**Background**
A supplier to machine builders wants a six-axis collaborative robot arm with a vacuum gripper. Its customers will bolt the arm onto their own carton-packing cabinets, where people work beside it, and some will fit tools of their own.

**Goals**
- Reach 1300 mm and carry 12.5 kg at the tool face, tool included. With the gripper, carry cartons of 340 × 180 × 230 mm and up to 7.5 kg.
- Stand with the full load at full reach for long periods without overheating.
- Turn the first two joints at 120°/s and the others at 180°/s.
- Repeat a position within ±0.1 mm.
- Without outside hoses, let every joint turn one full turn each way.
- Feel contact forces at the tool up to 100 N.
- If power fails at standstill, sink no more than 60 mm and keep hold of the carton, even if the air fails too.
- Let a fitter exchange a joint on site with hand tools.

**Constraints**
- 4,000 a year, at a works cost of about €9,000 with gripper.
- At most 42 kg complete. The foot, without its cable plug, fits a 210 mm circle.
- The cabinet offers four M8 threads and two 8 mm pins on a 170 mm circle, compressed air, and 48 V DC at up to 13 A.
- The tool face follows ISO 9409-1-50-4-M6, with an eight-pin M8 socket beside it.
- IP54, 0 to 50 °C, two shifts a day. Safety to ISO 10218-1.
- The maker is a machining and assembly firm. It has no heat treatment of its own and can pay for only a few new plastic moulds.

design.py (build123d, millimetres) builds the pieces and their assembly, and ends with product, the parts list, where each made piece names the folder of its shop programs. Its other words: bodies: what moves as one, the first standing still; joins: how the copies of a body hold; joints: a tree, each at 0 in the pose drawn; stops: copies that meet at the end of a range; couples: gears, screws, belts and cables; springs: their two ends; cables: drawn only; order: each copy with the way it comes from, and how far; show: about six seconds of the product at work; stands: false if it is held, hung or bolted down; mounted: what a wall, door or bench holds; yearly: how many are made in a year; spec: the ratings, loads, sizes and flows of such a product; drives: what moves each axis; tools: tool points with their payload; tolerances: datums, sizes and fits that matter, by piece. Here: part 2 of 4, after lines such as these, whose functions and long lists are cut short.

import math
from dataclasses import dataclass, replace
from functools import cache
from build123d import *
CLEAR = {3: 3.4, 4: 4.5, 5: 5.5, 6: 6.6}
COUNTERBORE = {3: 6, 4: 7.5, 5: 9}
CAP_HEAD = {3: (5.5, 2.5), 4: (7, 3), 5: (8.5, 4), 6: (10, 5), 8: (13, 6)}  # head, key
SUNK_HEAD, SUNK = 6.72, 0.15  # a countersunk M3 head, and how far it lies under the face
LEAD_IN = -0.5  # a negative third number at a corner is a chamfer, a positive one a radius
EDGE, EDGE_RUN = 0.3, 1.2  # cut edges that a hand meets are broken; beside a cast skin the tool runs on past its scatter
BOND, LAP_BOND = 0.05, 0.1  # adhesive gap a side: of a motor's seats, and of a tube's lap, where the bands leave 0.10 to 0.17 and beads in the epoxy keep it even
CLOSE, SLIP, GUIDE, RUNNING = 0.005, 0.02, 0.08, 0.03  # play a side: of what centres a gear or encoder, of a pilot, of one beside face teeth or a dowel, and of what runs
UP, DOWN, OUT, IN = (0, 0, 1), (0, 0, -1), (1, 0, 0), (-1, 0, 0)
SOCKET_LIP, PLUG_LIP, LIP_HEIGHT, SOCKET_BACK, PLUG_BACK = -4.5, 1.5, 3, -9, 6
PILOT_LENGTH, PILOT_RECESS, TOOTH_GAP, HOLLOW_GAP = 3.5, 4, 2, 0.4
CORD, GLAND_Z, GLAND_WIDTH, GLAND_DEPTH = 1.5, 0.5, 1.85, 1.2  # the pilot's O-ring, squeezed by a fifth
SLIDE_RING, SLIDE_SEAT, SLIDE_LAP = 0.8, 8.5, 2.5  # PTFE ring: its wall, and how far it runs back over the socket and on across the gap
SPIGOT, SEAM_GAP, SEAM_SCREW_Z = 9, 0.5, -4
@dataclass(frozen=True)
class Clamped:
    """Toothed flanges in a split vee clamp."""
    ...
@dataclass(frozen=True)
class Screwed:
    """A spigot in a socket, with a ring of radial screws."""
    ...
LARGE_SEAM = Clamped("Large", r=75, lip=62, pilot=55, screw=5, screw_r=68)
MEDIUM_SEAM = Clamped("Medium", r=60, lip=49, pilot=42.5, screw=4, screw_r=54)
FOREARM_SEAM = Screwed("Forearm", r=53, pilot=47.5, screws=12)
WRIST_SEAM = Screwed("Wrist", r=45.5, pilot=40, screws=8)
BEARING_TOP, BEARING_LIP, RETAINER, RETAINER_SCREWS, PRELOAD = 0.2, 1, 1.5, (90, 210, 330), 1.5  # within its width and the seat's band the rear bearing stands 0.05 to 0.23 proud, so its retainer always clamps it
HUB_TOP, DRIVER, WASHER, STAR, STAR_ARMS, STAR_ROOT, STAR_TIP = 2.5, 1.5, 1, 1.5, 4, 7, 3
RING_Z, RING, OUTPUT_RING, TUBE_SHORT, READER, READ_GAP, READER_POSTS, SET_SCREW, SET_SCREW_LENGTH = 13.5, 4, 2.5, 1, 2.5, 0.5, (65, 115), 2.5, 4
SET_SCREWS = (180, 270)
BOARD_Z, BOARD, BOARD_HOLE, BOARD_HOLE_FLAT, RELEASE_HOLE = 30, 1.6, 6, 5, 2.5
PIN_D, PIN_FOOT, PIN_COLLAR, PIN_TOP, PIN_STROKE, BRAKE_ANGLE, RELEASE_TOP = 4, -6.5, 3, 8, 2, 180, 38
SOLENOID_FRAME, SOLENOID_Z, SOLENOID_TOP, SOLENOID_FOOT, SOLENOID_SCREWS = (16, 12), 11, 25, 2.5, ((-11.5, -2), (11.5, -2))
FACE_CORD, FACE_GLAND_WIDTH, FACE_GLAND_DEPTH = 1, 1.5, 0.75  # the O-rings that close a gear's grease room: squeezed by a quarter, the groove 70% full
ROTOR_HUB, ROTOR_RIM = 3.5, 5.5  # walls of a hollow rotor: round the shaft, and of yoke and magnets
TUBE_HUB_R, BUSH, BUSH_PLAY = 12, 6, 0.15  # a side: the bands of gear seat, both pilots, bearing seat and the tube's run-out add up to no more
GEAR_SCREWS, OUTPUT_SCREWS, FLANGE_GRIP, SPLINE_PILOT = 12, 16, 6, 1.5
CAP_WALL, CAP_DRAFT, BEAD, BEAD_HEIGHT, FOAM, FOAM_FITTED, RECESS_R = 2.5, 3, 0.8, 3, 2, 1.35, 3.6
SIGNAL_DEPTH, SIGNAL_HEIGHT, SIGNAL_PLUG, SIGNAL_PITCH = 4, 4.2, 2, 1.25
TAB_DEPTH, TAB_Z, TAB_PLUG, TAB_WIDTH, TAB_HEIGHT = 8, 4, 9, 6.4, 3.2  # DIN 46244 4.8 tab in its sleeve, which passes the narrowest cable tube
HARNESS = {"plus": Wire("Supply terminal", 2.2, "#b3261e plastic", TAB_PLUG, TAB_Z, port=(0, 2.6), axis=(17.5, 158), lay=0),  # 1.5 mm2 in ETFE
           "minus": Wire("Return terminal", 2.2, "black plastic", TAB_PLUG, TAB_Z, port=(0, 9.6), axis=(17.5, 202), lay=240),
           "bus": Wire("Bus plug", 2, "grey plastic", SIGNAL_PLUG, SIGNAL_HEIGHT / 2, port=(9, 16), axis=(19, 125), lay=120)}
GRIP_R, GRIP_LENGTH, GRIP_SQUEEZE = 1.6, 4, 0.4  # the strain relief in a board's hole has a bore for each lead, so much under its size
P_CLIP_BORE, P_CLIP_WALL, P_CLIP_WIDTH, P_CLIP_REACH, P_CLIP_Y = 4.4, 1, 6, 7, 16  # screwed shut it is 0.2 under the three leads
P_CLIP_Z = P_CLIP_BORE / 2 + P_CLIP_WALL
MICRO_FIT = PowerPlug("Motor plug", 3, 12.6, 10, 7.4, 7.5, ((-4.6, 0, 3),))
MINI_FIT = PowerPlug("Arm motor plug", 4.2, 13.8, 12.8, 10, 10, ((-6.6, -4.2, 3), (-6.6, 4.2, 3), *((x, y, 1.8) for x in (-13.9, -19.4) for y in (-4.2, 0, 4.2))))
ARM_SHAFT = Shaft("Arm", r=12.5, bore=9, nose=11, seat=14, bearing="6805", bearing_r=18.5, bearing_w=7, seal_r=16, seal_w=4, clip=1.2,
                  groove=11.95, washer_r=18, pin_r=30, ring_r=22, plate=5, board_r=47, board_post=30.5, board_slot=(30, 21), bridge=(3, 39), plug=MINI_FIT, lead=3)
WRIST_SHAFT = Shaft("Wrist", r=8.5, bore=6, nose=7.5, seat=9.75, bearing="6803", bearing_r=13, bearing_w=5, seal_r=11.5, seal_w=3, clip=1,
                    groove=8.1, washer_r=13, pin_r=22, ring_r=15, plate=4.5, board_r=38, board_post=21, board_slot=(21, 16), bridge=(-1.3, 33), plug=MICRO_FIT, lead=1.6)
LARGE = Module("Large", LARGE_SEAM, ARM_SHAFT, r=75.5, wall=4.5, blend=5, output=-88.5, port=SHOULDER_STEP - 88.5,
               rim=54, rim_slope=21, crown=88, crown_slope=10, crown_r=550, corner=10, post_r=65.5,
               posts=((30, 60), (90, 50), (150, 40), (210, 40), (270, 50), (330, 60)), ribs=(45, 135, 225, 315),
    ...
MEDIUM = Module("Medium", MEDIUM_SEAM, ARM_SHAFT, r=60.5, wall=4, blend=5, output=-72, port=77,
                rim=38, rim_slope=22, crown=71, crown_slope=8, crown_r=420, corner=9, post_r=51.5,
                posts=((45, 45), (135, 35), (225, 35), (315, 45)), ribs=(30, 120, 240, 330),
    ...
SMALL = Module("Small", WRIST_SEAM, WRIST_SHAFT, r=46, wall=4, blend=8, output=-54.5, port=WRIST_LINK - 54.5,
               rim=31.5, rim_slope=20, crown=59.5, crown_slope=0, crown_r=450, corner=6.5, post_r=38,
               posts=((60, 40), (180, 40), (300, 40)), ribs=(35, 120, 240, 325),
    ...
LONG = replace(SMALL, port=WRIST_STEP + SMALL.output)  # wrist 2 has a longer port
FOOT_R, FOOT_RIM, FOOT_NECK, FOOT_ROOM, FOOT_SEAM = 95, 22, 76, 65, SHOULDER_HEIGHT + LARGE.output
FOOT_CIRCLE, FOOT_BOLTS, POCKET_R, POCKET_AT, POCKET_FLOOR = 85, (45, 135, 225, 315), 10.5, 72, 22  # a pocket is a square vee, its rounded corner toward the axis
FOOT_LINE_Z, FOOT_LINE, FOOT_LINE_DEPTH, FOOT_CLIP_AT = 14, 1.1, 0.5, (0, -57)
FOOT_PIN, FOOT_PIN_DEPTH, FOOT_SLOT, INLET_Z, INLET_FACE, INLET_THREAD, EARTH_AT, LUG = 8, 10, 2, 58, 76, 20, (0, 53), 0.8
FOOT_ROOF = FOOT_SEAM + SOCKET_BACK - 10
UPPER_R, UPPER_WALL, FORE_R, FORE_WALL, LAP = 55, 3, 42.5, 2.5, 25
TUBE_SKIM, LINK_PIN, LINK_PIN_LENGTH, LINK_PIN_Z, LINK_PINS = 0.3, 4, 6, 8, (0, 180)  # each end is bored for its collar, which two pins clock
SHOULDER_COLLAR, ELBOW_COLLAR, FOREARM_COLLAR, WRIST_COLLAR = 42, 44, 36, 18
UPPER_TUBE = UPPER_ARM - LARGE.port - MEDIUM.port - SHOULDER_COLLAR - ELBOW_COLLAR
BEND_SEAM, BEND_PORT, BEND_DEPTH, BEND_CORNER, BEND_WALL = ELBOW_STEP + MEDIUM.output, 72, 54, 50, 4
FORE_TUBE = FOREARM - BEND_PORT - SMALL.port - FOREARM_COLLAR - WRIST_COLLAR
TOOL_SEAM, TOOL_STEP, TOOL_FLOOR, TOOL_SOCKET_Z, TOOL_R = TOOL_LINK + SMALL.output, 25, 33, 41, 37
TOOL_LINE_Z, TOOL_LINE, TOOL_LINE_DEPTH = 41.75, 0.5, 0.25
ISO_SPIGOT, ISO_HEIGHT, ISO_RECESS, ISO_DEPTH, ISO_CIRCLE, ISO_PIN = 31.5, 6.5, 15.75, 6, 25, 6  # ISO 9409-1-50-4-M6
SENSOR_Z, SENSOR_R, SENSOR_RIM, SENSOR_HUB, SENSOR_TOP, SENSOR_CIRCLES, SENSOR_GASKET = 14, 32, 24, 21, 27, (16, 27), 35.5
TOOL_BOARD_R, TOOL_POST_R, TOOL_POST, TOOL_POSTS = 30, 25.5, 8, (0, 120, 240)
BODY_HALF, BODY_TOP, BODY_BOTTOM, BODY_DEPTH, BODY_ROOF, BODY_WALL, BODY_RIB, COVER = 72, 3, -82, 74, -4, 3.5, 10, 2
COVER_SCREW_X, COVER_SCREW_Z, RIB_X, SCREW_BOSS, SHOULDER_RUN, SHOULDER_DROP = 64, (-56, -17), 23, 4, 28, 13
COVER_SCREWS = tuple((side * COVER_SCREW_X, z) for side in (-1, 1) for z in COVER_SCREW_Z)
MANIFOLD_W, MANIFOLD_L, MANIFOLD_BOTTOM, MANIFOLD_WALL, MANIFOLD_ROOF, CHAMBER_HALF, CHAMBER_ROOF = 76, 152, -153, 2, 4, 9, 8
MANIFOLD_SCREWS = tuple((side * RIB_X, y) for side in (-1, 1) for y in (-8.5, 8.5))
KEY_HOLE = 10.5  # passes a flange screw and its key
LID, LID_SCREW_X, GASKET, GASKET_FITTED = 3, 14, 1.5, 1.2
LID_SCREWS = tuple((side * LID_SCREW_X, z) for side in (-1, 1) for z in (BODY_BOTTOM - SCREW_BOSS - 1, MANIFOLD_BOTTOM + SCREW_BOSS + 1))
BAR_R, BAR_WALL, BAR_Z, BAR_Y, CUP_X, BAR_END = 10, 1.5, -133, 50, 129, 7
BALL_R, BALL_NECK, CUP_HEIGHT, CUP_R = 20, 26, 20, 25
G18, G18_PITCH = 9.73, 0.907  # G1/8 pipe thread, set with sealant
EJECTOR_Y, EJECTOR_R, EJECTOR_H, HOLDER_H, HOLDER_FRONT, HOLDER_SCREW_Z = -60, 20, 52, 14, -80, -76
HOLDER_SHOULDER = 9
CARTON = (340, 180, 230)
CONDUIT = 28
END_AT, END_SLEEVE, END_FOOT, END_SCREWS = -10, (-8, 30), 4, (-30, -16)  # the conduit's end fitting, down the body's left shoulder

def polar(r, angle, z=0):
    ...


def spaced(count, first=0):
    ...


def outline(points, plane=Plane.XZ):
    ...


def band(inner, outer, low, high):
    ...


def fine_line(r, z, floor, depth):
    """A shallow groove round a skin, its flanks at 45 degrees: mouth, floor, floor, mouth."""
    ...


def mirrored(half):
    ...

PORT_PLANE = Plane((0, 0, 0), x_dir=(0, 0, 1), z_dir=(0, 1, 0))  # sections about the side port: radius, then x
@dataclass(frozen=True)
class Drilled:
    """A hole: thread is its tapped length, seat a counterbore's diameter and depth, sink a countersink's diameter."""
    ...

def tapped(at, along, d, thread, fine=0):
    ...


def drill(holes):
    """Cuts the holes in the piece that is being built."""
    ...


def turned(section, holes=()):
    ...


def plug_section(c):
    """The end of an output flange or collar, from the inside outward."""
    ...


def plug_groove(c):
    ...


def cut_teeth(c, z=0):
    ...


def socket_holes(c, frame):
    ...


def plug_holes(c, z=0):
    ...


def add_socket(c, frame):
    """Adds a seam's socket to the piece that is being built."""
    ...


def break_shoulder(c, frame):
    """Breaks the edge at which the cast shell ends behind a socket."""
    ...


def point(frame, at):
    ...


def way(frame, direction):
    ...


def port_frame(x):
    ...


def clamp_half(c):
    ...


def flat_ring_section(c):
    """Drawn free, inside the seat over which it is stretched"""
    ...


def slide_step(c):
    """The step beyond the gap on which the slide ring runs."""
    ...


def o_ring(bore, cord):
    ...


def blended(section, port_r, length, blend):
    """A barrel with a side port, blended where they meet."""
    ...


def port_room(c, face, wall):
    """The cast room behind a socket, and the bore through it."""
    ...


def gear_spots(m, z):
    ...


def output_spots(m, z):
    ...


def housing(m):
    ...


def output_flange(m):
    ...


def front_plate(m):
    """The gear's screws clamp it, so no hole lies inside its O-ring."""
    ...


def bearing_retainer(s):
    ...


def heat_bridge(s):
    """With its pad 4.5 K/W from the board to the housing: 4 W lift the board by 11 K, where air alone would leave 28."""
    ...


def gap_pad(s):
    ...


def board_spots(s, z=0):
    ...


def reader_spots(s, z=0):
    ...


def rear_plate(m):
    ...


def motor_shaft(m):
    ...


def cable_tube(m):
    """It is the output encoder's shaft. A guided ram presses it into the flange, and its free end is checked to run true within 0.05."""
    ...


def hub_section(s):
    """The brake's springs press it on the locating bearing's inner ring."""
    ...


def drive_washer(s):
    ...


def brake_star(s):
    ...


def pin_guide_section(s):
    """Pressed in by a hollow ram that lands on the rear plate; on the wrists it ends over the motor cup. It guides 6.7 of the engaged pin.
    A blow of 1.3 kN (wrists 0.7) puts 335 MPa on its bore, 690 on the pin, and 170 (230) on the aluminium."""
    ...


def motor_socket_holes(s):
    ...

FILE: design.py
def keyed_hole(grow=0):
    """Its two flats keep the strain relief from turning."""
    with BuildSketch() as sketch:
        Circle(BOARD_HOLE + grow)
        Rectangle(4 * BOARD_HOLE, 2 * (BOARD_HOLE_FLAT + grow), mode=Mode.INTERSECT)
    return sketch.sketch


def drive_board(s):
    with BuildPart() as board:
        with BuildSketch() as sketch:
            Circle(s.board_r)
            Rectangle(2 * s.board_r + 2, 2 * s.board_flat, mode=Mode.INTERSECT)
            with Locations((s.board_slot[0] + 20, 0)):
                RectangleRounded(40, 2 * s.board_slot[1], 2, mode=Mode.SUBTRACT)  # harness and motor lead come up here
            add(keyed_hole(), mode=Mode.SUBTRACT)
            with Locations(polar(s.pin_r, BRAKE_ANGLE)):
                Circle(RELEASE_HOLE, mode=Mode.SUBTRACT)
            if s is WRIST_SHAFT:
                with Locations(*(polar(SMALL.post_r, a) for a, _ in SMALL.posts)):
                    Circle(4, mode=Mode.SUBTRACT)
            with Locations(*board_spots(s)):
                Circle(1.6, mode=Mode.SUBTRACT)
            for x, y, d in motor_socket_holes(s):
                with Locations((x, y)):
                    Circle(d / 2, mode=Mode.SUBTRACT)
        extrude(sketch.sketch, amount=BOARD)
    return board.part


# ================================================================ bought pieces inside a joint
def stator(m):
    """Shut in and uncooled, an air gap gives about 16 kPa for long. At the elbow (60 x 22, gear 80% efficient) the lasting 108 N m ask 11, and the peak 150 ask 15."""
    low, high, bore, coil = m.stack_z, m.stack_top, m.gap_r + 0.25, m.stator_r - 2.5
    return turned([(bore, low), (bore + 1.5, low), (bore + 1.5, low - m.winding, 2), (coil, low - m.winding, 2), (coil, low), (m.stator_r, low), (m.stator_r, high, LEAD_IN),
                   (coil, high), (coil, high + m.winding, 2), (bore + 1.5, high + m.winding, 2), (bore + 1.5, high), (bore, high)])


def rotor(m):
    bore, r, low, high = m.shaft.seat, m.gap_r - 0.25, m.stack_z, m.stack_top
    hollow = [(r - ROTOR_RIM, high), (r - ROTOR_RIM, low + m.web, 1), (bore + ROTOR_HUB, low + m.web, 1), (bore + ROTOR_HUB, high)] if m.web else []
    return turned([(bore, low, LEAD_IN), (r, low), (r, high), *hollow, (bore, high)])


def flexspline(m):
    mouth, skin, brim = m.spline_z + 1, m.front_z - 1, m.race_r
    return turned([(m.pitch_r - 1, mouth), (m.pitch_r - 0.05, mouth), (m.pitch_r - 0.05, m.race_z), (m.pitch_r - 0.5, m.race_z + 1), (m.pitch_r - 0.5, skin - 0.5, 1), (brim, skin - 0.5),
                   (brim, m.brim_z), (m.gear_r, m.brim_z), (m.gear_r, m.front_z, -0.3), (brim, m.front_z), (brim, skin), (m.pitch_r - 1, skin, 1.5)],
                  [Drilled(p, UP, CLEAR[m.screw], m.widths[3]) for p in gear_spots(m, m.brim_z)])


def circular_spline(m):
    return turned([(m.pitch_r + 0.05, m.spline_z), (m.spline_r, m.spline_z, LEAD_IN), (m.spline_r, m.race_z), (m.pitch_r + 0.05, m.race_z)],
                  [Drilled(p, UP, CLEAR[m.screw], m.widths[1]) for p in output_spots(m, m.spline_z)])


def wave_generator(m):
    s, face, cam = m.shaft, m.spline_z + 1, m.pitch_r - 1.05
    with BuildPart() as generator:  # the oval cam, its thin bearing and the Oldham coupling to its hub are drawn as one round body
        revolve(outline([(0, m.hub_z), (s.r + 5, m.hub_z), (s.r + 5, face), (cam, face, LEAD_IN), (cam, m.race_z, LEAD_IN), (s.r + 4, m.race_z), (s.r + 4, m.hub_top), (0, m.hub_top)]), Axis.Z)
        with BuildSketch(Plane.XY.offset(m.hub_z)):
            Circle(s.r + CLOSE)
            with Locations((s.flat + 0.02, 0)):
                Rectangle(2, 2 * s.r, align=(Align.MIN, Align.CENTER), mode=Mode.SUBTRACT)
        extrude(amount=m.hub_top - m.hub_z, mode=Mode.SUBTRACT)
    return generator.part


def raceway(m, r):
    middle = (m.race_z + m.brim_z) / 2
    return [(r, middle - 2), (r + 2, middle), (r, middle + 2)]


def inner_ring_holes(m):
    return [tapped(p, UP, m.screw, m.screw + 7) for p in output_spots(m, m.race_z)]


def roller_inner_ring(m):
    """Its rim centres the circular spline."""
    r, pilot, rim = m.race_r - RUNNING, m.spline_r + CLOSE, m.race_z - SPLINE_PILOT
    return turned([(m.pitch_r + 1.5, m.race_z), (pilot, m.race_z), (pilot, rim, -0.3), (r, rim), *raceway(m, r), (r, m.brim_z - 1), (m.pitch_r + 1.5, m.brim_z - 1)], inner_ring_holes(m))


def roller_outer_ring(m):
    return turned([(m.race_r, m.race_z + 1), *raceway(m, m.race_r), (m.race_r, m.brim_z), (m.gear_r, m.brim_z, -0.3), (m.gear_r, m.race_z + 1)],
                  [Drilled(p, UP, CLEAR[m.screw], m.widths[2]) for p in gear_spots(m, m.race_z + 1)])


def ball_track(s, r):
    return [(r, 0), (r, s.bearing_w / 2 - 1), (r + 1, s.bearing_w / 2), (r, s.bearing_w / 2 + 1), (r, s.bearing_w)]


def ball_inner_ring(s):
    return turned([(s.r, 0, -0.3), *ball_track(s, s.raceway - RUNNING), (s.r, s.bearing_w, -0.3)])


def ball_outer_ring(s):
    return turned([(s.bearing_r, 0, -0.3), *ball_track(s, s.raceway), (s.bearing_r, s.bearing_w, -0.3)])


def lip_seal(shaft_r, r, width):
    return turned([(shaft_r + 0.8, 0), (r + 0.1, 0, -0.3), (r + 0.1, width), (r - 1, width), (r - 1, 1), (shaft_r + 1.4, 1), (shaft_r + 0.7, width - 0.4), (shaft_r, width - 0.4), (shaft_r, width - 1.2)])


def wave_spring(inner, outer, room, strip):
    """Three waves of strip, drawn nearly as fitted: 0.1 into each of the faces that it presses"""
    height = lambda angle: (room + 0.2 - strip) * (1 + math.cos(math.radians(3 * angle))) / 2 - 0.1
    sections = [Rot(0, 0, a) * outline(band(inner, outer, height(a), height(a) + strip)) for a in (23, *range(30, 380, 10))]
    with BuildPart() as spring:
        loft(sections)
    return spring.part


def disc_height(m):
    """The stack is drawn nearly as fitted: 0.1 into each of the faces that it presses"""
    return (m.clutch_room + 0.2) / m.clutch[0]


def brake_disc_spring(m):
    """A cone 1.3 to 1.5 times its thickness, fitted on the level part of its curve: over the whole tolerance stack it gives 650 to 680, 265 to 285 or 128 to 138 N by size.
    With a friction of 0.20 to 0.27 the joint slips at 405 to 570, 165 to 240 or 56 to 82 N m; the module's test passes 395 to 515, 175 to 225 and 55 to 85.
    That is more than arm and payload ask (320, 149, 38), and less than the gears bear for a moment (647, 284, 110), also with a quarter more for their friction."""
    inner, outer, thick, high = m.shaft.r + 0.1, m.shaft.washer_r, m.clutch[1], disc_height(m)
    return turned([(inner, 0), (outer, high - thick), (outer, high), (inner, thick)])


def circlip(s):
    with BuildPart() as clip:
        with BuildSketch():
            Circle(s.r + 2.5)
            with Locations((s.r + 2, -2.4), (s.r + 2, 2.4)):
                Circle(2)
                Circle(0.85, mode=Mode.SUBTRACT)
            Circle(s.groove - 0.1, mode=Mode.SUBTRACT)  # it springs shut on the groove's floor
            Rectangle(2 * s.r, 1.4, align=(Align.MIN, Align.CENTER), mode=Mode.SUBTRACT)
        extrude(amount=s.clip)
    return clip.part


def tube_bush(s):
    """It steadies the cable tube against knocks, and otherwise runs clear of its waist."""
    bore, r = s.tube + 0.02, s.bore + 0.01
    return turned([(bore, -BUSH, -0.3), (r, -BUSH, -0.3), (r, 0), (s.nose - 0.2, 0), (s.nose - 0.2, 1), (bore, 1, -0.3)])


def cable_grommet(s):
    return turned([(s.tube - 2, -4), (s.tube - 0.8, -4, -0.3), (s.tube - 0.8, 0), (s.tube - 0.2, 0), (s.tube - 0.2, 1), (s.tube - 2, 1, 0.8)])  # its slit is not drawn


def make_strain_relief():
    """It is closed round the leads, and the board's hole squeezes it on them. The slits at which it opens are not drawn"""
    lip, foot = BOARD_HOLE + 1, BOARD - GRIP_LENGTH
    with BuildPart() as relief:
        extrude(keyed_hole(0.15), amount=BOARD)
        revolve(outline([(0, foot), (BOARD_HOLE_FLAT - 0.5, foot), (lip, -0.8), (lip, 0), (0, 0)]), Axis.Z)
        revolve(outline([(GRIP_R + 2, BOARD), (lip, BOARD), (lip, BOARD + 1.5, 0.5), (GRIP_R + 3.5, BOARD + 1.5, 1)]), Axis.Z)
        drill([Drilled(polar(GRIP_R, wire.lay, BOARD), DOWN, wire.d - GRIP_SQUEEZE, GRIP_LENGTH) for wire in HARNESS.values()])
    return relief.part


def make_harness_clip():
    """A P-clip, as its screw closes it; the leads run along y."""
    with BuildPart() as clip:
        with BuildSketch(Plane.XZ):
            with Locations((-P_CLIP_WIDTH / 2, 0)):
                Rectangle(P_CLIP_WIDTH / 2 + P_CLIP_REACH - 1, 2 * P_CLIP_WALL, align=Align.MIN)
            with Locations((P_CLIP_REACH, P_CLIP_Z)):
                Circle(P_CLIP_Z)
                Circle(P_CLIP_BORE / 2, mode=Mode.SUBTRACT)
        extrude(amount=P_CLIP_WIDTH / 2, both=True)
        drill([Drilled((0, 0, 2 * P_CLIP_WALL), DOWN, CLEAR[3], 2 * P_CLIP_WALL)])
    return clip.part


def set_screw_holes(r, z, bore, angles):
    return [Drilled(polar(r, a, z), polar(-1, a), SET_SCREW, r - bore + 0.5, thread=r - bore + 0.5) for a in angles]


def motor_ring_holes(s):
    return set_screw_holes(s.ring_r, RING / 2, s.nose, SET_SCREWS[:1])


def output_ring_holes(s):
    return set_screw_holes(s.ring_hub, -RING / 2, s.tube, SET_SCREWS)


def motor_encoder_ring(s):
    return turned([(s.nose + CLOSE, 0, -0.3), *band(s.nose + CLOSE, s.ring_r, 0, RING)[1:]], motor_ring_holes(s))


def output_encoder_ring(s):
    """Its hub slides on the cable tube. It is let down on a 0.5 feeler that lies on its reader and is locked there, so none of the joint's lengths counts in the read gap."""
    bore = s.tube - RUNNING + CLOSE
    return turned([(bore, -RING, -0.3), (s.ring_hub, -RING), (s.ring_hub, 0), (s.ring_r, 0), (s.ring_r, OUTPUT_RING), (bore, OUTPUT_RING, -0.3)], output_ring_holes(s))


def encoder_reader(s):
    with BuildPart() as reader:
        with BuildSketch():
            Circle(s.pin_r + 9)
            Circle(s.ring_r - 5, mode=Mode.SUBTRACT)
            Polygon((0, 0), polar(80, READER_POSTS[0] - 9)[:2], polar(80, READER_POSTS[1] + 9)[:2], align=None, mode=Mode.INTERSECT)
            with Locations(*reader_spots(s)):
                Circle(1.6, mode=Mode.SUBTRACT)
        extrude(amount=READER)
    return reader.part


def make_brake_solenoid():
    """With its coil at 90 C it pulls in with 1.85 N against the spring's 0.6, and holds with 1.85 N against 1.25."""
    half = [(7, SOLENOID_Z), (7, 0), (15, 0), (15, SOLENOID_FOOT), (8.2, SOLENOID_FOOT), (8.2, SOLENOID_Z + 1.5)]
    with BuildPart() as solenoid:
        extrude(outline([*half, *((-x, z) for x, z in half[::-1])], Plane.XZ.offset(2.25)), amount=3.25, both=True)
        with BuildSketch(Plane.XY.offset(SOLENOID_Z)):
            RectangleRounded(*SOLENOID_FRAME, 1)
        extrude(amount=SOLENOID_TOP - SOLENOID_Z)
        drill([Drilled((0, 0, SOLENOID_TOP), DOWN, 4, SOLENOID_TOP), *(Drilled((x, y, SOLENOID_FOOT), DOWN, CLEAR[3], SOLENOID_FOOT) for x, y in SOLENOID_SCREWS)])
    return solenoid.part


def make_solenoid_plunger():
    """Its rod stands through the drive board: with the cap off, a finger on it frees the brake."""
    head, stop = SOLENOID_Z - PIN_STROKE, SOLENOID_TOP + 1
    return turned([(0, PIN_TOP), (2.6, PIN_TOP), (2.6, head), (1.97, head), (1.97, SOLENOID_TOP), (3, SOLENOID_TOP), (3, stop), (1.5, stop), (1.5, RELEASE_TOP, 1), (0, RELEASE_TOP)])


def mated_plug(width, depth, height, plug):
    """A board socket with its keyed plug latched in; the mouth is at x = 0 and the lead leaves along +x."""
    with BuildPart() as pair:
        Box(depth, width, height, align=(Align.MAX, Align.CENTER, Align.MIN))
        with Locations((0, 0, height / 2)):
            Box(plug, width - 2.4, height - 0.8, align=(Align.MIN, Align.CENTER, Align.CENTER))
        with Locations((0, 0, height - 0.4)):
            Box(1.2 * plug, 2.4, 1.4, align=(Align.CENTER, Align.CENTER, Align.MIN))  # latch
    return pair.part


def power_plug(p):
    return mated_plug(p.width, p.depth, p.height, p.reach)


def make_terminal():
    """An angled board terminal with its sleeved mate pushed on; the lead leaves along +x."""
    with BuildPart() as pair:
        with Locations((-TAB_DEPTH, 0, 0)):
            Box(2, TAB_WIDTH - 0.4, TAB_Z + 0.4, align=(Align.MIN, Align.CENTER, Align.MIN))
        with Locations((2 - TAB_DEPTH, 0, TAB_Z)):
            Box(TAB_DEPTH, TAB_WIDTH, TAB_HEIGHT, align=(Align.MIN, Align.CENTER, Align.CENTER))
        with Locations((0, 0, TAB_Z)):
            Box(TAB_PLUG, 4, TAB_HEIGHT, align=(Align.MIN, Align.CENTER, Align.CENTER))  # crimps on core and insulation
    return pair.part


def signal_plug(ways):
    return mated_plug(SIGNAL_PITCH * ways + 3.25, SIGNAL_DEPTH, SIGNAL_HEIGHT, SIGNAL_PLUG)  # JST GH


# ================================================================ foot, tubes and elbow bend
def foot_outside():
    return [(FOOT_R, 0, -1), (FOOT_R, FOOT_RIM, 20), (LARGE_SEAM.r, FOOT_NECK, 20), (LARGE_SEAM.r, FOOT_SEAM + SOCKET_BACK, LEAD_IN)]


def foot_inside():
    return [(LARGE_SEAM.bore, FOOT_ROOF, -1), (FOOT_ROOM, FOOT_ROOF, 3), (FOOT_ROOM, 0, -1)]


def foot_line():
    return fine_line(FOOT_R, FOOT_LINE_Z, FOOT_LINE, FOOT_LINE_DEPTH)


def foot_pocket():
    return [(POCKET_AT, 0, POCKET_R), (POCKET_AT + 50, -50), (POCKET_AT + 50, 50)]


def foot_holes():
    """Bolt holes, pin hole, earth screw, the harness's clip and the power inlet."""
    return [*(Drilled(polar(FOOT_CIRCLE, a, POCKET_FLOOR), DOWN, 8.5, POCKET_FLOOR) for a in FOOT_BOLTS),
            Drilled((0, FOOT_CIRCLE, 0), UP, FOOT_PIN, FOOT_PIN_DEPTH, blind=True, reamed=True),
            tapped((*EARTH_AT, FOOT_ROOF), UP, 4, 8.5), tapped((*FOOT_CLIP_AT, FOOT_ROOF), UP, 3, 6),
            Drilled((FOOT_R, 0, INLET_Z), IN, INLET_THREAD, FOOT_R - FOOT_ROOM + 2, thread=FOOT_R - FOOT_ROOM + 2, seat=(30, FOOT_R - INLET_FACE), fine=1.5)]


def make_foot():
    with BuildPart() as foot:
        revolve(outline([*foot_outside(), (LARGE_SEAM.bore, FOOT_SEAM + SOCKET_BACK), *foot_inside()]), Axis.Z)
        revolve(outline(foot_line()), Axis.Z, mode=Mode.SUBTRACT)
        pocket = outline(foot_pocket(), Plane.XY)
        with BuildSketch(Plane.XY.offset(POCKET_FLOOR)):
            with Locations(*(Rot(0, 0, a) for a in FOOT_BOLTS)):
                add(pocket)
        extrude(amount=FOOT_SEAM, mode=Mode.SUBTRACT)
        with BuildSketch():
            with Locations((0, -FOOT_CIRCLE)):
                SlotCenterToCenter(FOOT_SLOT, FOOT_PIN, rotation=90)  # second pin
        extrude(amount=FOOT_PIN_DEPTH, mode=Mode.SUBTRACT)
        add_socket(LARGE_SEAM, Pos(0, 0, FOOT_SEAM))
        drill(foot_holes())
    return foot.part


COLLARS = {"shoulder": (LARGE_SEAM, UPPER_R, UPPER_WALL, 17, SHOULDER_COLLAR), "elbow": (MEDIUM_SEAM, UPPER_R, UPPER_WALL, 32, ELBOW_COLLAR),
           "forearm": (FOREARM_SEAM, FORE_R, FORE_WALL, 9, FOREARM_COLLAR), "wrist": (WRIST_SEAM, FORE_R, FORE_WALL, 7, WRIST_COLLAR)}


def lap_seat(tube_r, wall):
    return tube_r - wall + TUBE_SKIM


def collar_section(c, tube_r, wall, straight, length):
    """A seam's plug, the flare down to the tube, and the lap that is bonded into it."""
    lap = lap_seat(tube_r, wall) - LAP_BOND
    flare = [(c.r, straight, 4), (tube_r, length - 5, 8), (tube_r, length), (lap, length), (lap, length + LAP, -1), (lap - 3, length + LAP, LEAD_IN)]
    if isinstance(c, Screwed):
        bore = c.pilot - 10
        return [(bore, -SPIGOT, LEAD_IN), *plug_section(c), (c.pilot - SLIP, SEAM_GAP), *slide_step(c), (c.r, SLIDE_LAP + SEAM_GAP, -0.3), *flare, (lap - 3, 8), (bore, 1)]
    floor = [(c.bore, PILOT_RECESS + 6), (c.bore, PILOT_RECESS)]
    return [*plug_section(c), (c.lip, PLUG_BACK), (c.r, PLUG_BACK, LEAD_IN), *flare, (lap - 3, PILOT_RECESS + 6 + lap - 3 - c.bore), *floor]


def link_pin_holes(r, z, d, **more):
    return [Drilled(polar(r, a, z), polar(-1, a), d, 3.5, **more) for a in LINK_PINS]


def collar_holes(end):
    c, tube_r, wall, _, length = COLLARS[end]
    return plug_holes(c) + link_pin_holes(lap_seat(tube_r, wall), length + LINK_PIN_Z, LINK_PIN, reamed=True)


def collar(end):
    c = COLLARS[end][0]
    with BuildPart() as ring:
        revolve(outline(collar_section(*COLLARS[end])), Axis.Z)
        if isinstance(c, Clamped):
            revolve(outline(plug_groove(c)), Axis.Z, mode=Mode.SUBTRACT)
            cut_teeth(c)
        drill(collar_holes(end))
    return ring.part


def tube_section(r, wall, length):
    seat, deep = lap_seat(r, wall), LAP + 1
    return [(seat, 0, LEAD_IN), (r, 0), (r, length), (seat, length, LEAD_IN), (seat, length - deep), (r - wall, length - deep - 1), (r - wall, deep + 1), (seat, deep)]


def tube_holes(r, length):
    """Both ends are drilled in one jig, so the joints of a link stand parallel within a tenth of a degree."""
    return [hole for z in (LINK_PIN_Z, length - LINK_PIN_Z) for hole in link_pin_holes(r, z, LINK_PIN + 0.1)]


def make_upper_arm_tube():
    return turned(tube_section(UPPER_R, UPPER_WALL, UPPER_TUBE), tube_holes(UPPER_R, UPPER_TUBE))


def make_forearm_tube():
    return turned(tube_section(FORE_R, FORE_WALL, FORE_TUBE), tube_holes(FORE_R, FORE_TUBE))


@cache
def bend_skin():
    top = BEND_SEAM + 10
    return blended([(0, -BEND_DEPTH), (MEDIUM_SEAM.r, -BEND_DEPTH, BEND_CORNER), (MEDIUM_SEAM.r, top), (0, top)], FOREARM_SEAM.r, BEND_PORT + 10, 4)


@cache
def bend_room():
    floor = BEND_WALL - BEND_DEPTH
    with BuildPart() as room:
        revolve(outline([(0, floor), (MEDIUM_SEAM.r - BEND_WALL, floor, BEND_CORNER - BEND_WALL), *port_room(MEDIUM_SEAM, BEND_SEAM, BEND_WALL)[2:]]), Axis.Z)
        revolve(outline(port_room(FOREARM_SEAM, BEND_PORT, BEND_WALL), PORT_PLANE), Axis.X)
    return room.part


def make_elbow_bend():
    with BuildPart() as bend:
        add(bend_skin())
        split(bisect_by=Plane.XY.offset(BEND_SEAM + MEDIUM_SEAM.back), keep=Keep.BOTTOM)
        split(bisect_by=Plane.YZ.offset(BEND_PORT + FOREARM_SEAM.back), keep=Keep.BOTTOM)
        add(bend_room(), mode=Mode.SUBTRACT)
        for c, frame in ((MEDIUM_SEAM, Pos(0, 0, BEND_SEAM)), (FOREARM_SEAM, port_frame(BEND_PORT))):
            break_shoulder(c, frame)
            add_socket(c, frame)
    return bend.part


# ================================================================ tool end
def tool_housing_section():
    c = WRIST_SEAM
    return [(5, SENSOR_TOP), (SENSOR_HUB + SLIP, SENSOR_TOP), (SENSOR_HUB + SLIP, TOOL_STEP, LEAD_IN), (c.r, TOOL_STEP, 4), (c.r, TOOL_SEAM + c.back, -EDGE), (c.step, TOOL_SEAM + c.back),
            (c.step, TOOL_SEAM, -0.3), (c.pilot, TOOL_SEAM, LEAD_IN), (c.pilot, TOOL_SEAM - SPIGOT), (c.bore, TOOL_SEAM - SPIGOT), (c.bore, TOOL_FLOOR, 2), (5, TOOL_FLOOR)]


def sensor_spots(ring, z):
    return [polar(SENSOR_CIRCLES[ring], a, z) for a in spaced(8, 22.5)]


def tool_housing_holes():
    c = WRIST_SEAM
    return [*(Drilled(p, DOWN, CLEAR[4], TOOL_FLOOR - SENSOR_TOP) for p in sensor_spots(0, TOOL_FLOOR)),
            *(tapped(polar(TOOL_POST_R, a, TOOL_FLOOR), DOWN, 3, 5) for a in TOOL_POSTS),
            Drilled((-c.r, 0, TOOL_SOCKET_Z), OUT, 8, c.r - c.bore + 1, thread=c.r - c.bore + 1, seat=(12, 1), fine=0.5),
            *socket_holes(c, Pos(0, 0, TOOL_SEAM))]

def tool_seam_line():
    return fine_line(WRIST_SEAM.r, TOOL_LINE_Z, TOOL_LINE, TOOL_LINE_DEPTH)


def make_tool_housing():
    with BuildPart() as shell:
        add(turned(tool_housing_section(), tool_housing_holes()))
        revolve(outline(tool_seam_line()), Axis.Z, mode=Mode.SUBTRACT)
    return shell.part


def tool_flange_section():
    top = TOOL_STEP - SEAM_GAP
    return [(0, ISO_DEPTH), (ISO_RECESS, ISO_DEPTH), (ISO_RECESS, 0, LEAD_IN), (ISO_SPIGOT - 0.01, 0, LEAD_IN), (ISO_SPIGOT - 0.01, ISO_HEIGHT), (TOOL_R, ISO_HEIGHT, -1), (TOOL_R, top, -0.3),
            (SENSOR_GASKET, top), (SENSOR_GASKET, TOOL_STEP - FOAM_FITTED), (SENSOR_R + SLIP, TOOL_STEP - FOAM_FITTED, -0.3), (SENSOR_R + SLIP, SENSOR_Z), (0, SENSOR_Z)]


def make_sensor_gasket():
    """Soft enough to close the gap over the flange without loading the sensor"""
    return turned(band(SENSOR_R + 0.2, SENSOR_GASKET, 0, FOAM))


def iso_spots(z):
    return [polar(ISO_CIRCLE, a, z) for a in spaced(4, 45)]


def tool_flange_holes():
    return [*(tapped(p, UP, 6, 9.5) for p in iso_spots(0)), Drilled((0, ISO_CIRCLE, 0), UP, ISO_PIN, 7, blind=True, reamed=True),
            *(tapped(p, DOWN, 4, 8) for p in sensor_spots(1, SENSOR_Z))]


def make_tool_flange():
    return turned(tool_flange_section(), tool_flange_holes())


def sensor_threads():
    return [tapped(p, DOWN, 4, 8) for p in sensor_spots(0, SENSOR_TOP)]


def make_force_sensor():
    return turned([(0, SENSOR_Z + 1), (SENSOR_HUB + 1, SENSOR_Z + 1), (SENSOR_HUB + 1, SENSOR_Z), (SENSOR_R, SENSOR_Z, LEAD_IN), (SENSOR_R, SENSOR_RIM), (SENSOR_HUB, SENSOR_RIM),
                   (SENSOR_HUB, SENSOR_TOP, LEAD_IN), (0, SENSOR_TOP)],
                  [*sensor_threads(), *(Drilled(p, DOWN, CLEAR[4], SENSOR_RIM - SENSOR_Z, seat=(COUNTERBORE[4], 4.5)) for p in sensor_spots(1, SENSOR_RIM))])


TOOL_SOCKETS = {"plus": ("Supply terminal", 0, 9.5, 0), "minus": ("Return terminal", 0, 17, 0), "bus": ("Bus plug", 4, 25, 0),
                "sensor": ("Signal plug", 0, -12, 90), "outlet": ("Outlet plug", -20, 0, 180)}


def make_tool_board():
    with BuildPart() as board:
        with BuildSketch():
            Circle(TOOL_BOARD_R)
            Circle(4, mode=Mode.SUBTRACT)
            with Locations(*(polar(TOOL_POST_R, a) for a in TOOL_POSTS)):
                Circle(1.6, mode=Mode.SUBTRACT)
        extrude(amount=BOARD)
    return board.part


def make_tool_socket():
    return turned([(0, -9), (4, -9), (4, 0), (5.5, 0), (5.5, 3, LEAD_IN), (4, 3), (4, 7), (0, 7)])  # M8, eight pins


def make_tool_plug():
    ribs = [p for z in (13, 15, 17) for p in ((4.2, z), (3.3, z), (3.3, z + 0.8), (4.2, z + 0.8))]
    return turned([(0, 7), (4, 7), (4, 3.5), (5, 3.5), (5, 11), (4.5, 11), *ribs, (3.5, 20), (0, 20)])


def make_foot_cover():
    r = FOOT_ROOM + 0.2  # VK end cover
    return turned([(0, 0), (r, 0, -1), (r, 12, LEAD_IN), (r - 2.5, 12), (r - 2.5, 2.5), (0, 2.5)])


def make_earth_lug():
    with BuildPart() as lug:
        with BuildSketch():
            Circle(4)
            Rectangle(14, 3.6, align=(Align.MIN, Align.CENTER))
            Circle(2.15, mode=Mode.SUBTRACT)
        extrude(amount=LUG)
        with Locations((11.5, 0, 1.9)):
            Cylinder(1.7, 5, rotation=(0, 90, 0))
    return lug.part


def make_base_socket():
    return turned([(0, -13), (INLET_THREAD / 2, -13), (INLET_THREAD / 2, 0), (14, 0), (14, 6, -1), (11.5, 6), (11.5, 24), (0, 24)])  # M23


def make_base_plug():
    return turned([(0, 24), (11.5, 24), (11.5, 14), (14, 14, -1), (14, 36, -1), (11, 36), (11, 42), (13, 42, -1), (13, 82, -1), (10, 82), (9, 98), (0, 98)])


# ================================================================ gripper
END_SEAT = Pos(SHOULDER_RUN - BODY_HALF, 0, BODY_TOP) * Rot(0, -math.degrees(math.atan2(SHOULDER_DROP, SHOULDER_RUN)), 0) * Pos(END_AT, 0, 0)


def body_outline():
    return mirrored([(BODY_HALF - 24, BODY_BOTTOM, 8), (BODY_HALF, BODY_BOTTOM + 18, 8), (BODY_HALF, BODY_TOP - SHOULDER_DROP, 8), (BODY_HALF - SHOULDER_RUN, BODY_TOP, 8)])


def body_void():
    """Thin walls, with two ribs on the floor and bosses at the sides for the screws"""
    floor, rib, boss, side, (low, high) = BODY_BOTTOM + BODY_WALL, BODY_BOTTOM + BODY_RIB, COVER_SCREW_X - SCREW_BOSS, BODY_HALF - BODY_WALL, COVER_SCREW_Z
    return mirrored([(RIB_X - SCREW_BOSS - 1, floor, 1), (RIB_X - SCREW_BOSS, rib, 1), (RIB_X + SCREW_BOSS, rib, 1), (RIB_X + SCREW_BOSS + 1, floor, 1), (BODY_HALF - 25.5, floor, 4), (boss, floor + 10, 3),
                     (boss, low + SCREW_BOSS, 2), (side, low + SCREW_BOSS + 2, 3), (side, high - SCREW_BOSS - 2, 3), (boss, high - SCREW_BOSS, 2), (boss, BODY_ROOF - 7.5, 3), (boss - 16, BODY_ROOF, 4)])


def body_holes():
    ends = [(-BODY_DEPTH / 2, (0, 1, 0)), (BODY_DEPTH / 2, (0, -1, 0))]
    return [*(Drilled(p, DOWN, CLEAR[6], -BODY_ROOF) for p in iso_spots(0)), Drilled((0, ISO_CIRCLE, 0), DOWN, ISO_PIN, -BODY_ROOF, reamed=True),
            *(Drilled(p, UP, KEY_HOLE, BODY_RIB) for p in iso_spots(BODY_BOTTOM)),
            *(Drilled(point(END_SEAT, (0, y, 0)), way(END_SEAT, DOWN), 4, 7, thread=7) for y in END_SCREWS),
            *(Drilled((x, y, BODY_BOTTOM), UP, 4, BODY_RIB, thread=BODY_RIB) for x, y in MANIFOLD_SCREWS),
            *(tapped((x, y, z), along, 3, 7.5) for x, z in COVER_SCREWS for y, along in ends),
            *(tapped((x, -BODY_DEPTH / 2, HOLDER_SCREW_Z), (0, 1, 0), 4, 10) for x in (-RIB_X, RIB_X))]


def make_gripper_body():
    with BuildPart() as body:
        extrude(outline(body_outline()), amount=BODY_DEPTH / 2, both=True)
        extrude(outline(body_void()), amount=BODY_DEPTH / 2, both=True, mode=Mode.SUBTRACT)
        with BuildSketch():
            Circle(ISO_SPIGOT + GUIDE)  # takes the ISO 9409-1 spigot
        extrude(amount=BODY_TOP, mode=Mode.SUBTRACT)
        drill(body_holes())
    return body.part


def cover_holes():
    return [*((x, z, CLEAR[3]) for x, z in COVER_SCREWS), *((x, HOLDER_SCREW_Z, CLEAR[4]) for x in (-RIB_X, RIB_X))]


def flat_piece(edge, holes, thickness, window=None):
    with BuildPart() as sheet:
        with BuildSketch():
            add(outline(edge, Plane.XY))
            if window:
                add(outline(window, Plane.XY), mode=Mode.SUBTRACT)
            for x, y, d in holes:
                with Locations((x, y)):
                    Circle(d / 2, mode=Mode.SUBTRACT)
        extrude(amount=thickness, dir=UP)
    return sheet.part


def make_gripper_cover():
    return flat_piece(body_outline(), cover_holes(), COVER)


def manifold_outline():
    return mirrored([(MANIFOLD_W / 2, MANIFOLD_BOTTOM, 3), (MANIFOLD_W / 2, BODY_BOTTOM, 3)])


def manifold_cells():
    """The vacuum chamber, and a dry cell on each side in which the screws lie"""
    floor, roof, inner, boss, outer = MANIFOLD_BOTTOM + MANIFOLD_WALL, BODY_BOTTOM - MANIFOLD_ROOF, CHAMBER_HALF + MANIFOLD_WALL + 0.5, LID_SCREW_X + SCREW_BOSS, MANIFOLD_W / 2 - MANIFOLD_WALL
    low, high = MANIFOLD_BOTTOM + 2 * SCREW_BOSS + 1, BODY_BOTTOM - 2 * SCREW_BOSS - 1
    dry = [(boss, floor), (outer, floor), (outer, roof), (boss, roof), (boss, high), (inner, high), (inner, low), (boss, low)]
    return [mirrored([(CHAMBER_HALF, floor + 1, 2), (CHAMBER_HALF, BODY_BOTTOM - CHAMBER_ROOF, 2)]), *([(side * x, z, 1) for x, z in dry] for side in (-1, 1))]


def manifold_holes():
    return [*(Drilled((x, y, BODY_BOTTOM), DOWN, CLEAR[4], MANIFOLD_ROOF) for x, y in MANIFOLD_SCREWS),
            *(Drilled((x, y, MANIFOLD_BOTTOM), UP, COUNTERBORE[4], MANIFOLD_WALL) for x, y in MANIFOLD_SCREWS),  # for screw and key
            *(Drilled(p, along, KEY_HOLE, 2 * SCREW_BOSS + 2) for z, along in ((BODY_BOTTOM, DOWN), (MANIFOLD_BOTTOM, UP)) for p in iso_spots(z)),  # the gripper comes off whole
            Drilled((0, EJECTOR_Y, BODY_BOTTOM), DOWN, G18, CHAMBER_ROOF, thread=CHAMBER_ROOF, fine=G18_PITCH),
            *(tapped((x, end * MANIFOLD_L / 2, z), (0, -end, 0), 3, 7.5) for x, z in LID_SCREWS for end in (-1, 1)),
            *(Drilled((side * MANIFOLD_W / 2, y, BAR_Z), (-side, 0, 0), 2 * BAR_R + 0.25, MANIFOLD_W / 2 - CHAMBER_HALF) for y in (-BAR_Y, BAR_Y) for side in (-1, 1))]


def make_vacuum_manifold():
    with BuildPart() as manifold:
        extrude(outline(manifold_outline()), amount=MANIFOLD_L / 2, both=True)
        for cell in manifold_cells():
            extrude(outline(cell), amount=MANIFOLD_L / 2, both=True, mode=Mode.SUBTRACT)
        drill(manifold_holes())
    return manifold.part


def lid_holes():
    return [(x, z, CLEAR[3]) for x, z in LID_SCREWS]


def make_manifold_lid():
    return flat_piece(manifold_outline(), lid_holes(), LID)


def make_manifold_gasket():
    return flat_piece(manifold_outline(), lid_holes(), GASKET, manifold_cells()[0])


def bar_hole():
    return Drilled((0, 0, BAR_R), DOWN, 8, BAR_R)  # opens it to the manifold


def make_crossbar():
    with BuildPart() as bar:
        revolve(outline(band(BAR_R - BAR_WALL, BAR_R, BAR_END - CUP_X, CUP_X - BAR_END), PORT_PLANE), Axis.X)
        drill([bar_hole()])
    return bar.part


def holder_section():
    return [(0, -BALL_NECK), (8, -BALL_NECK, LEAD_IN), (8, 2 - BALL_R), (BALL_R, 2 - BALL_R, 11.5), (BALL_R, BALL_R - 1, 15), (0, BALL_R - 1)]


def holder_holes():
    return [Drilled((0, 0, -BALL_NECK), UP, G18, BALL_NECK + 3, thread=10, blind=True, fine=G18_PITCH),
            Drilled((BALL_R, 0, 0), IN, 8, BALL_R, seat=(2 * BAR_R + 0.25, BALL_R - BAR_END))]


def make_cup_holder():
    return turned(holder_section(), holder_holes())


def ejector_holder_box():
    return (-MANIFOLD_W / 2, HOLDER_FRONT, BODY_BOTTOM), (MANIFOLD_W / 2, -BODY_DEPTH / 2 - COVER, BODY_BOTTOM + HOLDER_H)


def ejector_holder_holes():
    low, high = ejector_holder_box()
    return [Drilled((0, EJECTOR_Y, high[2]), DOWN, 16.5, HOLDER_H),
            *(Drilled((x, low[1], HOLDER_SCREW_Z), (0, 1, 0), CLEAR[4], high[1] - low[1], seat=(COUNTERBORE[4], 1.5)) for x in (-RIB_X, RIB_X))]


def ejector_holder_outline():
    low, high = ejector_holder_box()
    return mirrored([(high[0], low[2], 0.5), (high[0], high[2], HOLDER_SHOULDER)])


def make_ejector_holder():
    low, high = ejector_holder_box()
    with BuildPart() as holder:
        extrude(outline(ejector_holder_outline(), Plane.XZ.offset(-low[1])), amount=high[1] - low[1], dir=(0, 1, 0))
        drill(ejector_holder_holes())
    return holder.part


def make_vacuum_ejector():
    """Its blow-off valve lets supply air in on the cups' side of the non-return valve: 40 l/min fill the 0.27 l of manifold and bars in a third of a second."""
    low, top = HOLDER_H + 0.5, HOLDER_H + EJECTOR_H
    with BuildPart() as ejector:
        revolve(outline([(0, 10), (3, 10), (3, -7), (G18 / 2, -7), (G18 / 2, 0), (8, 0), (8, low), (EJECTOR_R, low, 1), (EJECTOR_R, top, 4), (5, top), (5, top + 4), (0, top + 4)]), Axis.Z)
        with Locations((0, 1 - EJECTOR_R, low)):  # the non-return valve
            Cylinder(6.5, EJECTOR_H - 14, align=(Align.CENTER, Align.CENTER, Align.MIN))
            Cylinder(8, 9, align=(Align.CENTER, Align.CENTER, Align.MIN))
        with Locations((10, 6, top)):  # the blow-off valve's throttle screw
            Cylinder(3, 2, align=(Align.CENTER, Align.CENTER, Align.MIN))
    return ejector.part


def make_suction_cup():
    return turned([(2.5, 7), (G18 / 2, 7), (G18 / 2, 0), (10, 0), (12, -4, 1.5), (9.5, -7, 1), (CUP_R, 1.5 - CUP_HEIGHT), (CUP_R, -CUP_HEIGHT), (CUP_R - 2.5, -CUP_HEIGHT), (7, -10), (2.5, -10)])


def make_carton():
    with BuildPart() as carton:
        Box(*CARTON)
        Box(*(size - 6 for size in CARTON), mode=Mode.SUBTRACT)
        with Locations((0, -CARTON[1] / 2, 0), (0, CARTON[1] / 2, 0)):  # where the flaps meet
            Box(CARTON[0], 3, 3, mode=Mode.SUBTRACT)
    return carton.part


# ================================================================ conduit fittings
def conduit_holder(tube_r, reach):
    """A strap round a tube, with a clip for the conduit and the lug of its latch."""
    with BuildPart() as holder:
        with BuildSketch():
            Circle(tube_r + 2)
            Rectangle(reach, 24, align=(Align.MIN, Align.CENTER))
            Circle(tube_r, mode=Mode.SUBTRACT)
            with Locations((reach, 0)):
                Circle(CONDUIT / 2 + 6)
                RectangleRounded(CONDUIT / 2 + 11, 12, 3, align=(Align.MIN, Align.CENTER))
                Circle(CONDUIT / 2 + 0.5, mode=Mode.SUBTRACT)
        extrude(amount=15, both=True)
    return holder.part


UPPER_CLIP, FORE_CLIP = 85, 125


def make_upper_conduit_holder():
    return conduit_holder(UPPER_R, UPPER_CLIP)


def make_forearm_conduit_holder():
    return conduit_holder(FORE_R, FORE_CLIP)


def make_conduit_protector():
    return turned([(CONDUIT / 2, -13), (CONDUIT / 2 + 7, -13, 5), (CONDUIT / 2 + 7, 13, 5), (CONDUIT / 2, 13)])


def make_conduit_end_fitting():
    """Its sleeve latches in the conduit's ribs."""
    r, (back, mouth) = CONDUIT / 2, END_SLEEVE
    sleeve = [(r, back), (r + 2, back), (r + 2, mouth - 8), (r + 4, mouth - 8, 1), (r + 4, mouth, 1), (r, mouth)]
    with BuildPart() as fitting:
        revolve(outline(sleeve, Plane(Pos(0, EJECTOR_Y, END_FOOT / 2) * PORT_PLANE.location)), Axis((0, EJECTOR_Y, END_FOOT / 2), OUT))
        extrude(outline(mirrored([(-back, EJECTOR_Y + r + 0.5), (-back, END_SCREWS[1] + 7, 4)]), Plane.XY), amount=END_FOOT, dir=UP)
        drill([Drilled((0, y, END_FOOT), DOWN, CLEAR[4], END_FOOT) for y in END_SCREWS])
    return fitting.part


HOOD_AT, HOOD_SIZE = (252, 200, 0), (100, 110)


def make_cable_hood():
    """Takes the conduit and the base cable down into the cabinet."""
    captive = cap_screw(4, 5)  # its four screws end at the cabinet's top
    with BuildPart() as hood:
        with BuildSketch():
            RectangleRounded(*HOOD_SIZE, 8)
        extrude(amount=5)
        with Locations((0, 0, 5)), GridLocations(HOOD_SIZE[0] - 14, HOOD_SIZE[1] - 14, 2, 2):
            add(captive)
        extrude(outline([(-40, 0), (40, 0), (0, 72, 30), (-40, 72)]), amount=42, both=True)
        extrude(outline([(-41, -1), (37, -1), (-2, 69, 27), (-41, 69)]), amount=39, both=True, mode=Mode.SUBTRACT)
    return hood.part


# ================================================================ standard parts
def screw(head, d, length, key, top):
    with BuildPart() as fastener:
        revolve(outline([(0, -length), (d / 2, -length), *head, (0, top)]), Axis.Z)
        with BuildSketch(Plane.XY.offset(top)):
            RegularPolygon(key / 2, 6, major_radius=False)
        extrude(amount=-key / 2, mode=Mode.SUBTRACT)
    return fastener.part


def cap_screw(d, length):
    head, key = CAP_HEAD[d]
    return screw([(d / 2, 0), (head / 2, 0), (head / 2, d)], d, length, key, d)


def sunk_screw(length):
    return screw([(1.5, 1.5 - SUNK_HEAD / 2), (SUNK_HEAD / 2, 0)], 3, length, 2, 0)


def button_screw(length):
    return screw([(1.5, 0), (2.85, 0), (2.85, 1.65, 1.4)], 3, length, 2, 1.65)


def make_set_screw():
    return screw([(SET_SCREW / 2, 0)], SET_SCREW, SET_SCREW_LENGTH, 1.3, 0)


POST_STUD, POST_THREAD = 4, 7


def post(length):
    with BuildPart() as spacer:
        with BuildSketch():
            RegularPolygon(2.75, 6, major_radius=False, rotation=30)
        extrude(amount=length)
        Cylinder(1.5, POST_STUD, align=(Align.CENTER, Align.CENTER, Align.MAX))
        drill([Drilled((0, 0, length), DOWN, 3, POST_THREAD)])
    return spacer.part


def dowel(d, length):
    return turned([(0, 0), (d / 2, 0, -d / 10), (d / 2, length, -d / 10), (0, length)])  # m6 in a reamed hole, both drawn at one size


# ================================================================ the pieces of each size
def make_large_housing():
    return housing(LARGE)


def make_large_stator():
    return stator(LARGE)


def make_large_front_plate():
    return front_plate(LARGE)


def make_large_rear_plate():
    return rear_plate(LARGE)


def make_large_motor_shaft():
    return motor_shaft(LARGE)


def make_large_rotor():
    return rotor(LARGE)


def make_arm_motor_seal():
    return lip_seal(ARM_SHAFT.r, ARM_SHAFT.seal_r, ARM_SHAFT.seal_w)


def make_arm_bearing_inner_ring():
    return ball_inner_ring(ARM_SHAFT)


def make_arm_bearing_outer_ring():
    return ball_outer_ring(ARM_SHAFT)


def make_arm_preload_spring():
    return wave_spring(ARM_SHAFT.bearing_r - 2.5, ARM_SHAFT.bearing_r - 0.1, PRELOAD, 0.3)


def make_large_flexspline():
    return flexspline(LARGE)


def make_large_roller_bearing_outer_ring():
    return roller_outer_ring(LARGE)


def make_large_wave_generator():
    return wave_generator(LARGE)


def make_large_roller_bearing_inner_ring():
    return roller_inner_ring(LARGE)


def make_large_circular_spline():
    return circular_spline(LARGE)


def make_large_output_flange():
    return output_flange(LARGE)


def make_large_cable_tube():
    return cable_tube(LARGE)


def make_arm_output_seal():
    return lip_seal(ARM_SHAFT.nose, ARM_SHAFT.nose + 3, ARM_SHAFT.seal_w)


def make_arm_circlip():
    return circlip(ARM_SHAFT)


def make_arm_brake_hub():
    return turned(hub_section(ARM_SHAFT))


def make_arm_friction_washer():
    return turned(band(ARM_SHAFT.r + 0.1, ARM_SHAFT.washer_r, 0, WASHER))


def make_arm_brake_star():
    return brake_star(ARM_SHAFT)


def make_large_brake_disc_spring():
    return brake_disc_spring(LARGE)


def make_arm_tube_bush():
    return tube_bush(ARM_SHAFT)


def make_arm_motor_encoder_ring():
    return motor_encoder_ring(ARM_SHAFT)


def make_arm_output_encoder_ring():
    return output_encoder_ring(ARM_SHAFT)


def make_arm_encoder_reader():
    return encoder_reader(ARM_SHAFT)


def make_arm_drive_board():
    return drive_board(ARM_SHAFT)


def make_arm_bearing_retainer():
    return bearing_retainer(ARM_SHAFT)


def make_arm_drive_washer():
    return drive_washer(ARM_SHAFT)


def make_arm_heat_bridge():
    return heat_bridge(ARM_SHAFT)


def make_arm_gap_pad():
    return gap_pad(ARM_SHAFT)


def make_motor_plug():
    return power_plug(MICRO_FIT)


def make_arm_motor_plug():
    return power_plug(MINI_FIT)


def make_brake_plug():
    return signal_plug(2)


def make_signal_plug():
    return signal_plug(6)


def make_output_signal_plug():
    return signal_plug(7)


def make_arm_cable_grommet():
    return cable_grommet(ARM_SHAFT)


def make_medium_housing():
    return housing(MEDIUM)


def make_medium_stator():
    return stator(MEDIUM)


def make_medium_front_plate():
    return front_plate(MEDIUM)


def make_medium_rear_plate():
    return rear_plate(MEDIUM)


def make_medium_motor_shaft():
    return motor_shaft(MEDIUM)


def make_medium_rotor():
    return rotor(MEDIUM)


def make_medium_flexspline():
    return flexspline(MEDIUM)


def make_medium_roller_bearing_outer_ring():
    return roller_outer_ring(MEDIUM)


def make_medium_wave_generator():
    return wave_generator(MEDIUM)


def make_medium_roller_bearing_inner_ring():
    return roller_inner_ring(MEDIUM)


def make_medium_circular_spline():
    return circular_spline(MEDIUM)


def make_medium_output_flange():
    return output_flange(MEDIUM)


def make_medium_cable_tube():
    return cable_tube(MEDIUM)


def make_medium_brake_disc_spring():
    return brake_disc_spring(MEDIUM)


def make_small_housing():
    return housing(SMALL)


def make_small_stator():
    return stator(SMALL)


def make_small_front_plate():
    return front_plate(SMALL)


def make_small_rear_plate():
    return rear_plate(SMALL)


def make_small_motor_shaft():
    return motor_shaft(SMALL)


def make_small_rotor():
    return rotor(SMALL)


def make_wrist_motor_seal():
    return lip_seal(WRIST_SHAFT.r, WRIST_SHAFT.seal_r, WRIST_SHAFT.seal_w)


def make_wrist_bearing_inner_ring():
    return ball_inner_ring(WRIST_SHAFT)


def make_wrist_bearing_outer_ring():
    return ball_outer_ring(WRIST_SHAFT)


def make_wrist_preload_spring():
    return wave_spring(WRIST_SHAFT.bearing_r - 2.5, WRIST_SHAFT.bearing_r - 0.1, PRELOAD, 0.3)


def make_small_flexspline():
    return flexspline(SMALL)


def make_small_roller_bearing_outer_ring():
    return roller_outer_ring(SMALL)


def make_small_wave_generator():
    return wave_generator(SMALL)


def make_small_roller_bearing_inner_ring():
    return roller_inner_ring(SMALL)


def make_small_circular_spline():
    return circular_spline(SMALL)


def make_small_output_flange():
    return output_flange(SMALL)


def make_small_cable_tube():
    return cable_tube(SMALL)


def make_wrist_output_seal():
    return lip_seal(WRIST_SHAFT.nose, WRIST_SHAFT.nose + 3, WRIST_SHAFT.seal_w)


def make_wrist_circlip():
    return circlip(WRIST_SHAFT)


def make_wrist_brake_hub():
    return turned(hub_section(WRIST_SHAFT))


def make_wrist_friction_washer():
    return turned(band(WRIST_SHAFT.r + 0.1, WRIST_SHAFT.washer_r, 0, WASHER))


def make_wrist_brake_star():
    return brake_star(WRIST_SHAFT)


def make_small_brake_disc_spring():
    return brake_disc_spring(SMALL)


def make_wrist_tube_bush():
    return tube_bush(WRIST_SHAFT)


def make_wrist_motor_encoder_ring():
    return motor_encoder_ring(WRIST_SHAFT)


def make_wrist_output_encoder_ring():
    return output_encoder_ring(WRIST_SHAFT)


def make_wrist_encoder_reader():
    return encoder_reader(WRIST_SHAFT)


def make_wrist_drive_board():
    return drive_board(WRIST_SHAFT)


def make_wrist_bearing_retainer():
    return bearing_retainer(WRIST_SHAFT)


def make_wrist_drive_washer():
    return drive_washer(WRIST_SHAFT)


def make_wrist_heat_bridge():
    return heat_bridge(WRIST_SHAFT)


def make_wrist_gap_pad():
    return gap_pad(WRIST_SHAFT)


def make_wrist_cable_grommet():
    return cable_grommet(WRIST_SHAFT)


def make_wrist_2_housing():
    return housing(LONG)


def make_large_nose_seal():
    return lip_seal(*LARGE.nose_seal)


def make_medium_nose_seal():
    return lip_seal(*MEDIUM.nose_seal)


def make_large_brim_o_ring():
    return o_ring(LARGE.o_rings[0], FACE_CORD)


def make_large_spline_o_ring():
    return o_ring(LARGE.o_rings[1], FACE_CORD)


def make_medium_brim_o_ring():
    return o_ring(MEDIUM.o_rings[0], FACE_CORD)


def make_medium_spline_o_ring():
    return o_ring(MEDIUM.o_rings[1], FACE_CORD)


def make_small_brim_o_ring():
    return o_ring(SMALL.o_rings[0], FACE_CORD)


def make_small_spline_o_ring():
    return o_ring(SMALL.o_rings[1], FACE_CORD)


def make_arm_pin_guide():
    return turned(pin_guide_section(ARM_SHAFT))


def make_wrist_pin_guide():
    return turned(pin_guide_section(WRIST_SHAFT))


def make_large_o_ring():
    return o_ring(LARGE_SEAM.o_ring, CORD)


def make_medium_o_ring():
    return o_ring(MEDIUM_SEAM.o_ring, CORD)


def make_large_clamp_half():
    return clamp_half(LARGE_SEAM)


def make_large_flat_ring():
    return turned(flat_ring_section(LARGE_SEAM))


def make_shoulder_collar():
    return collar("shoulder")


def make_elbow_collar():
    return collar("elbow")


def make_medium_clamp_half():
    return clamp_half(MEDIUM_SEAM)


def make_medium_flat_ring():
    return turned(flat_ring_section(MEDIUM_SEAM))


def make_forearm_collar():
    return collar("forearm")


def make_wrist_collar():
    return collar("wrist")
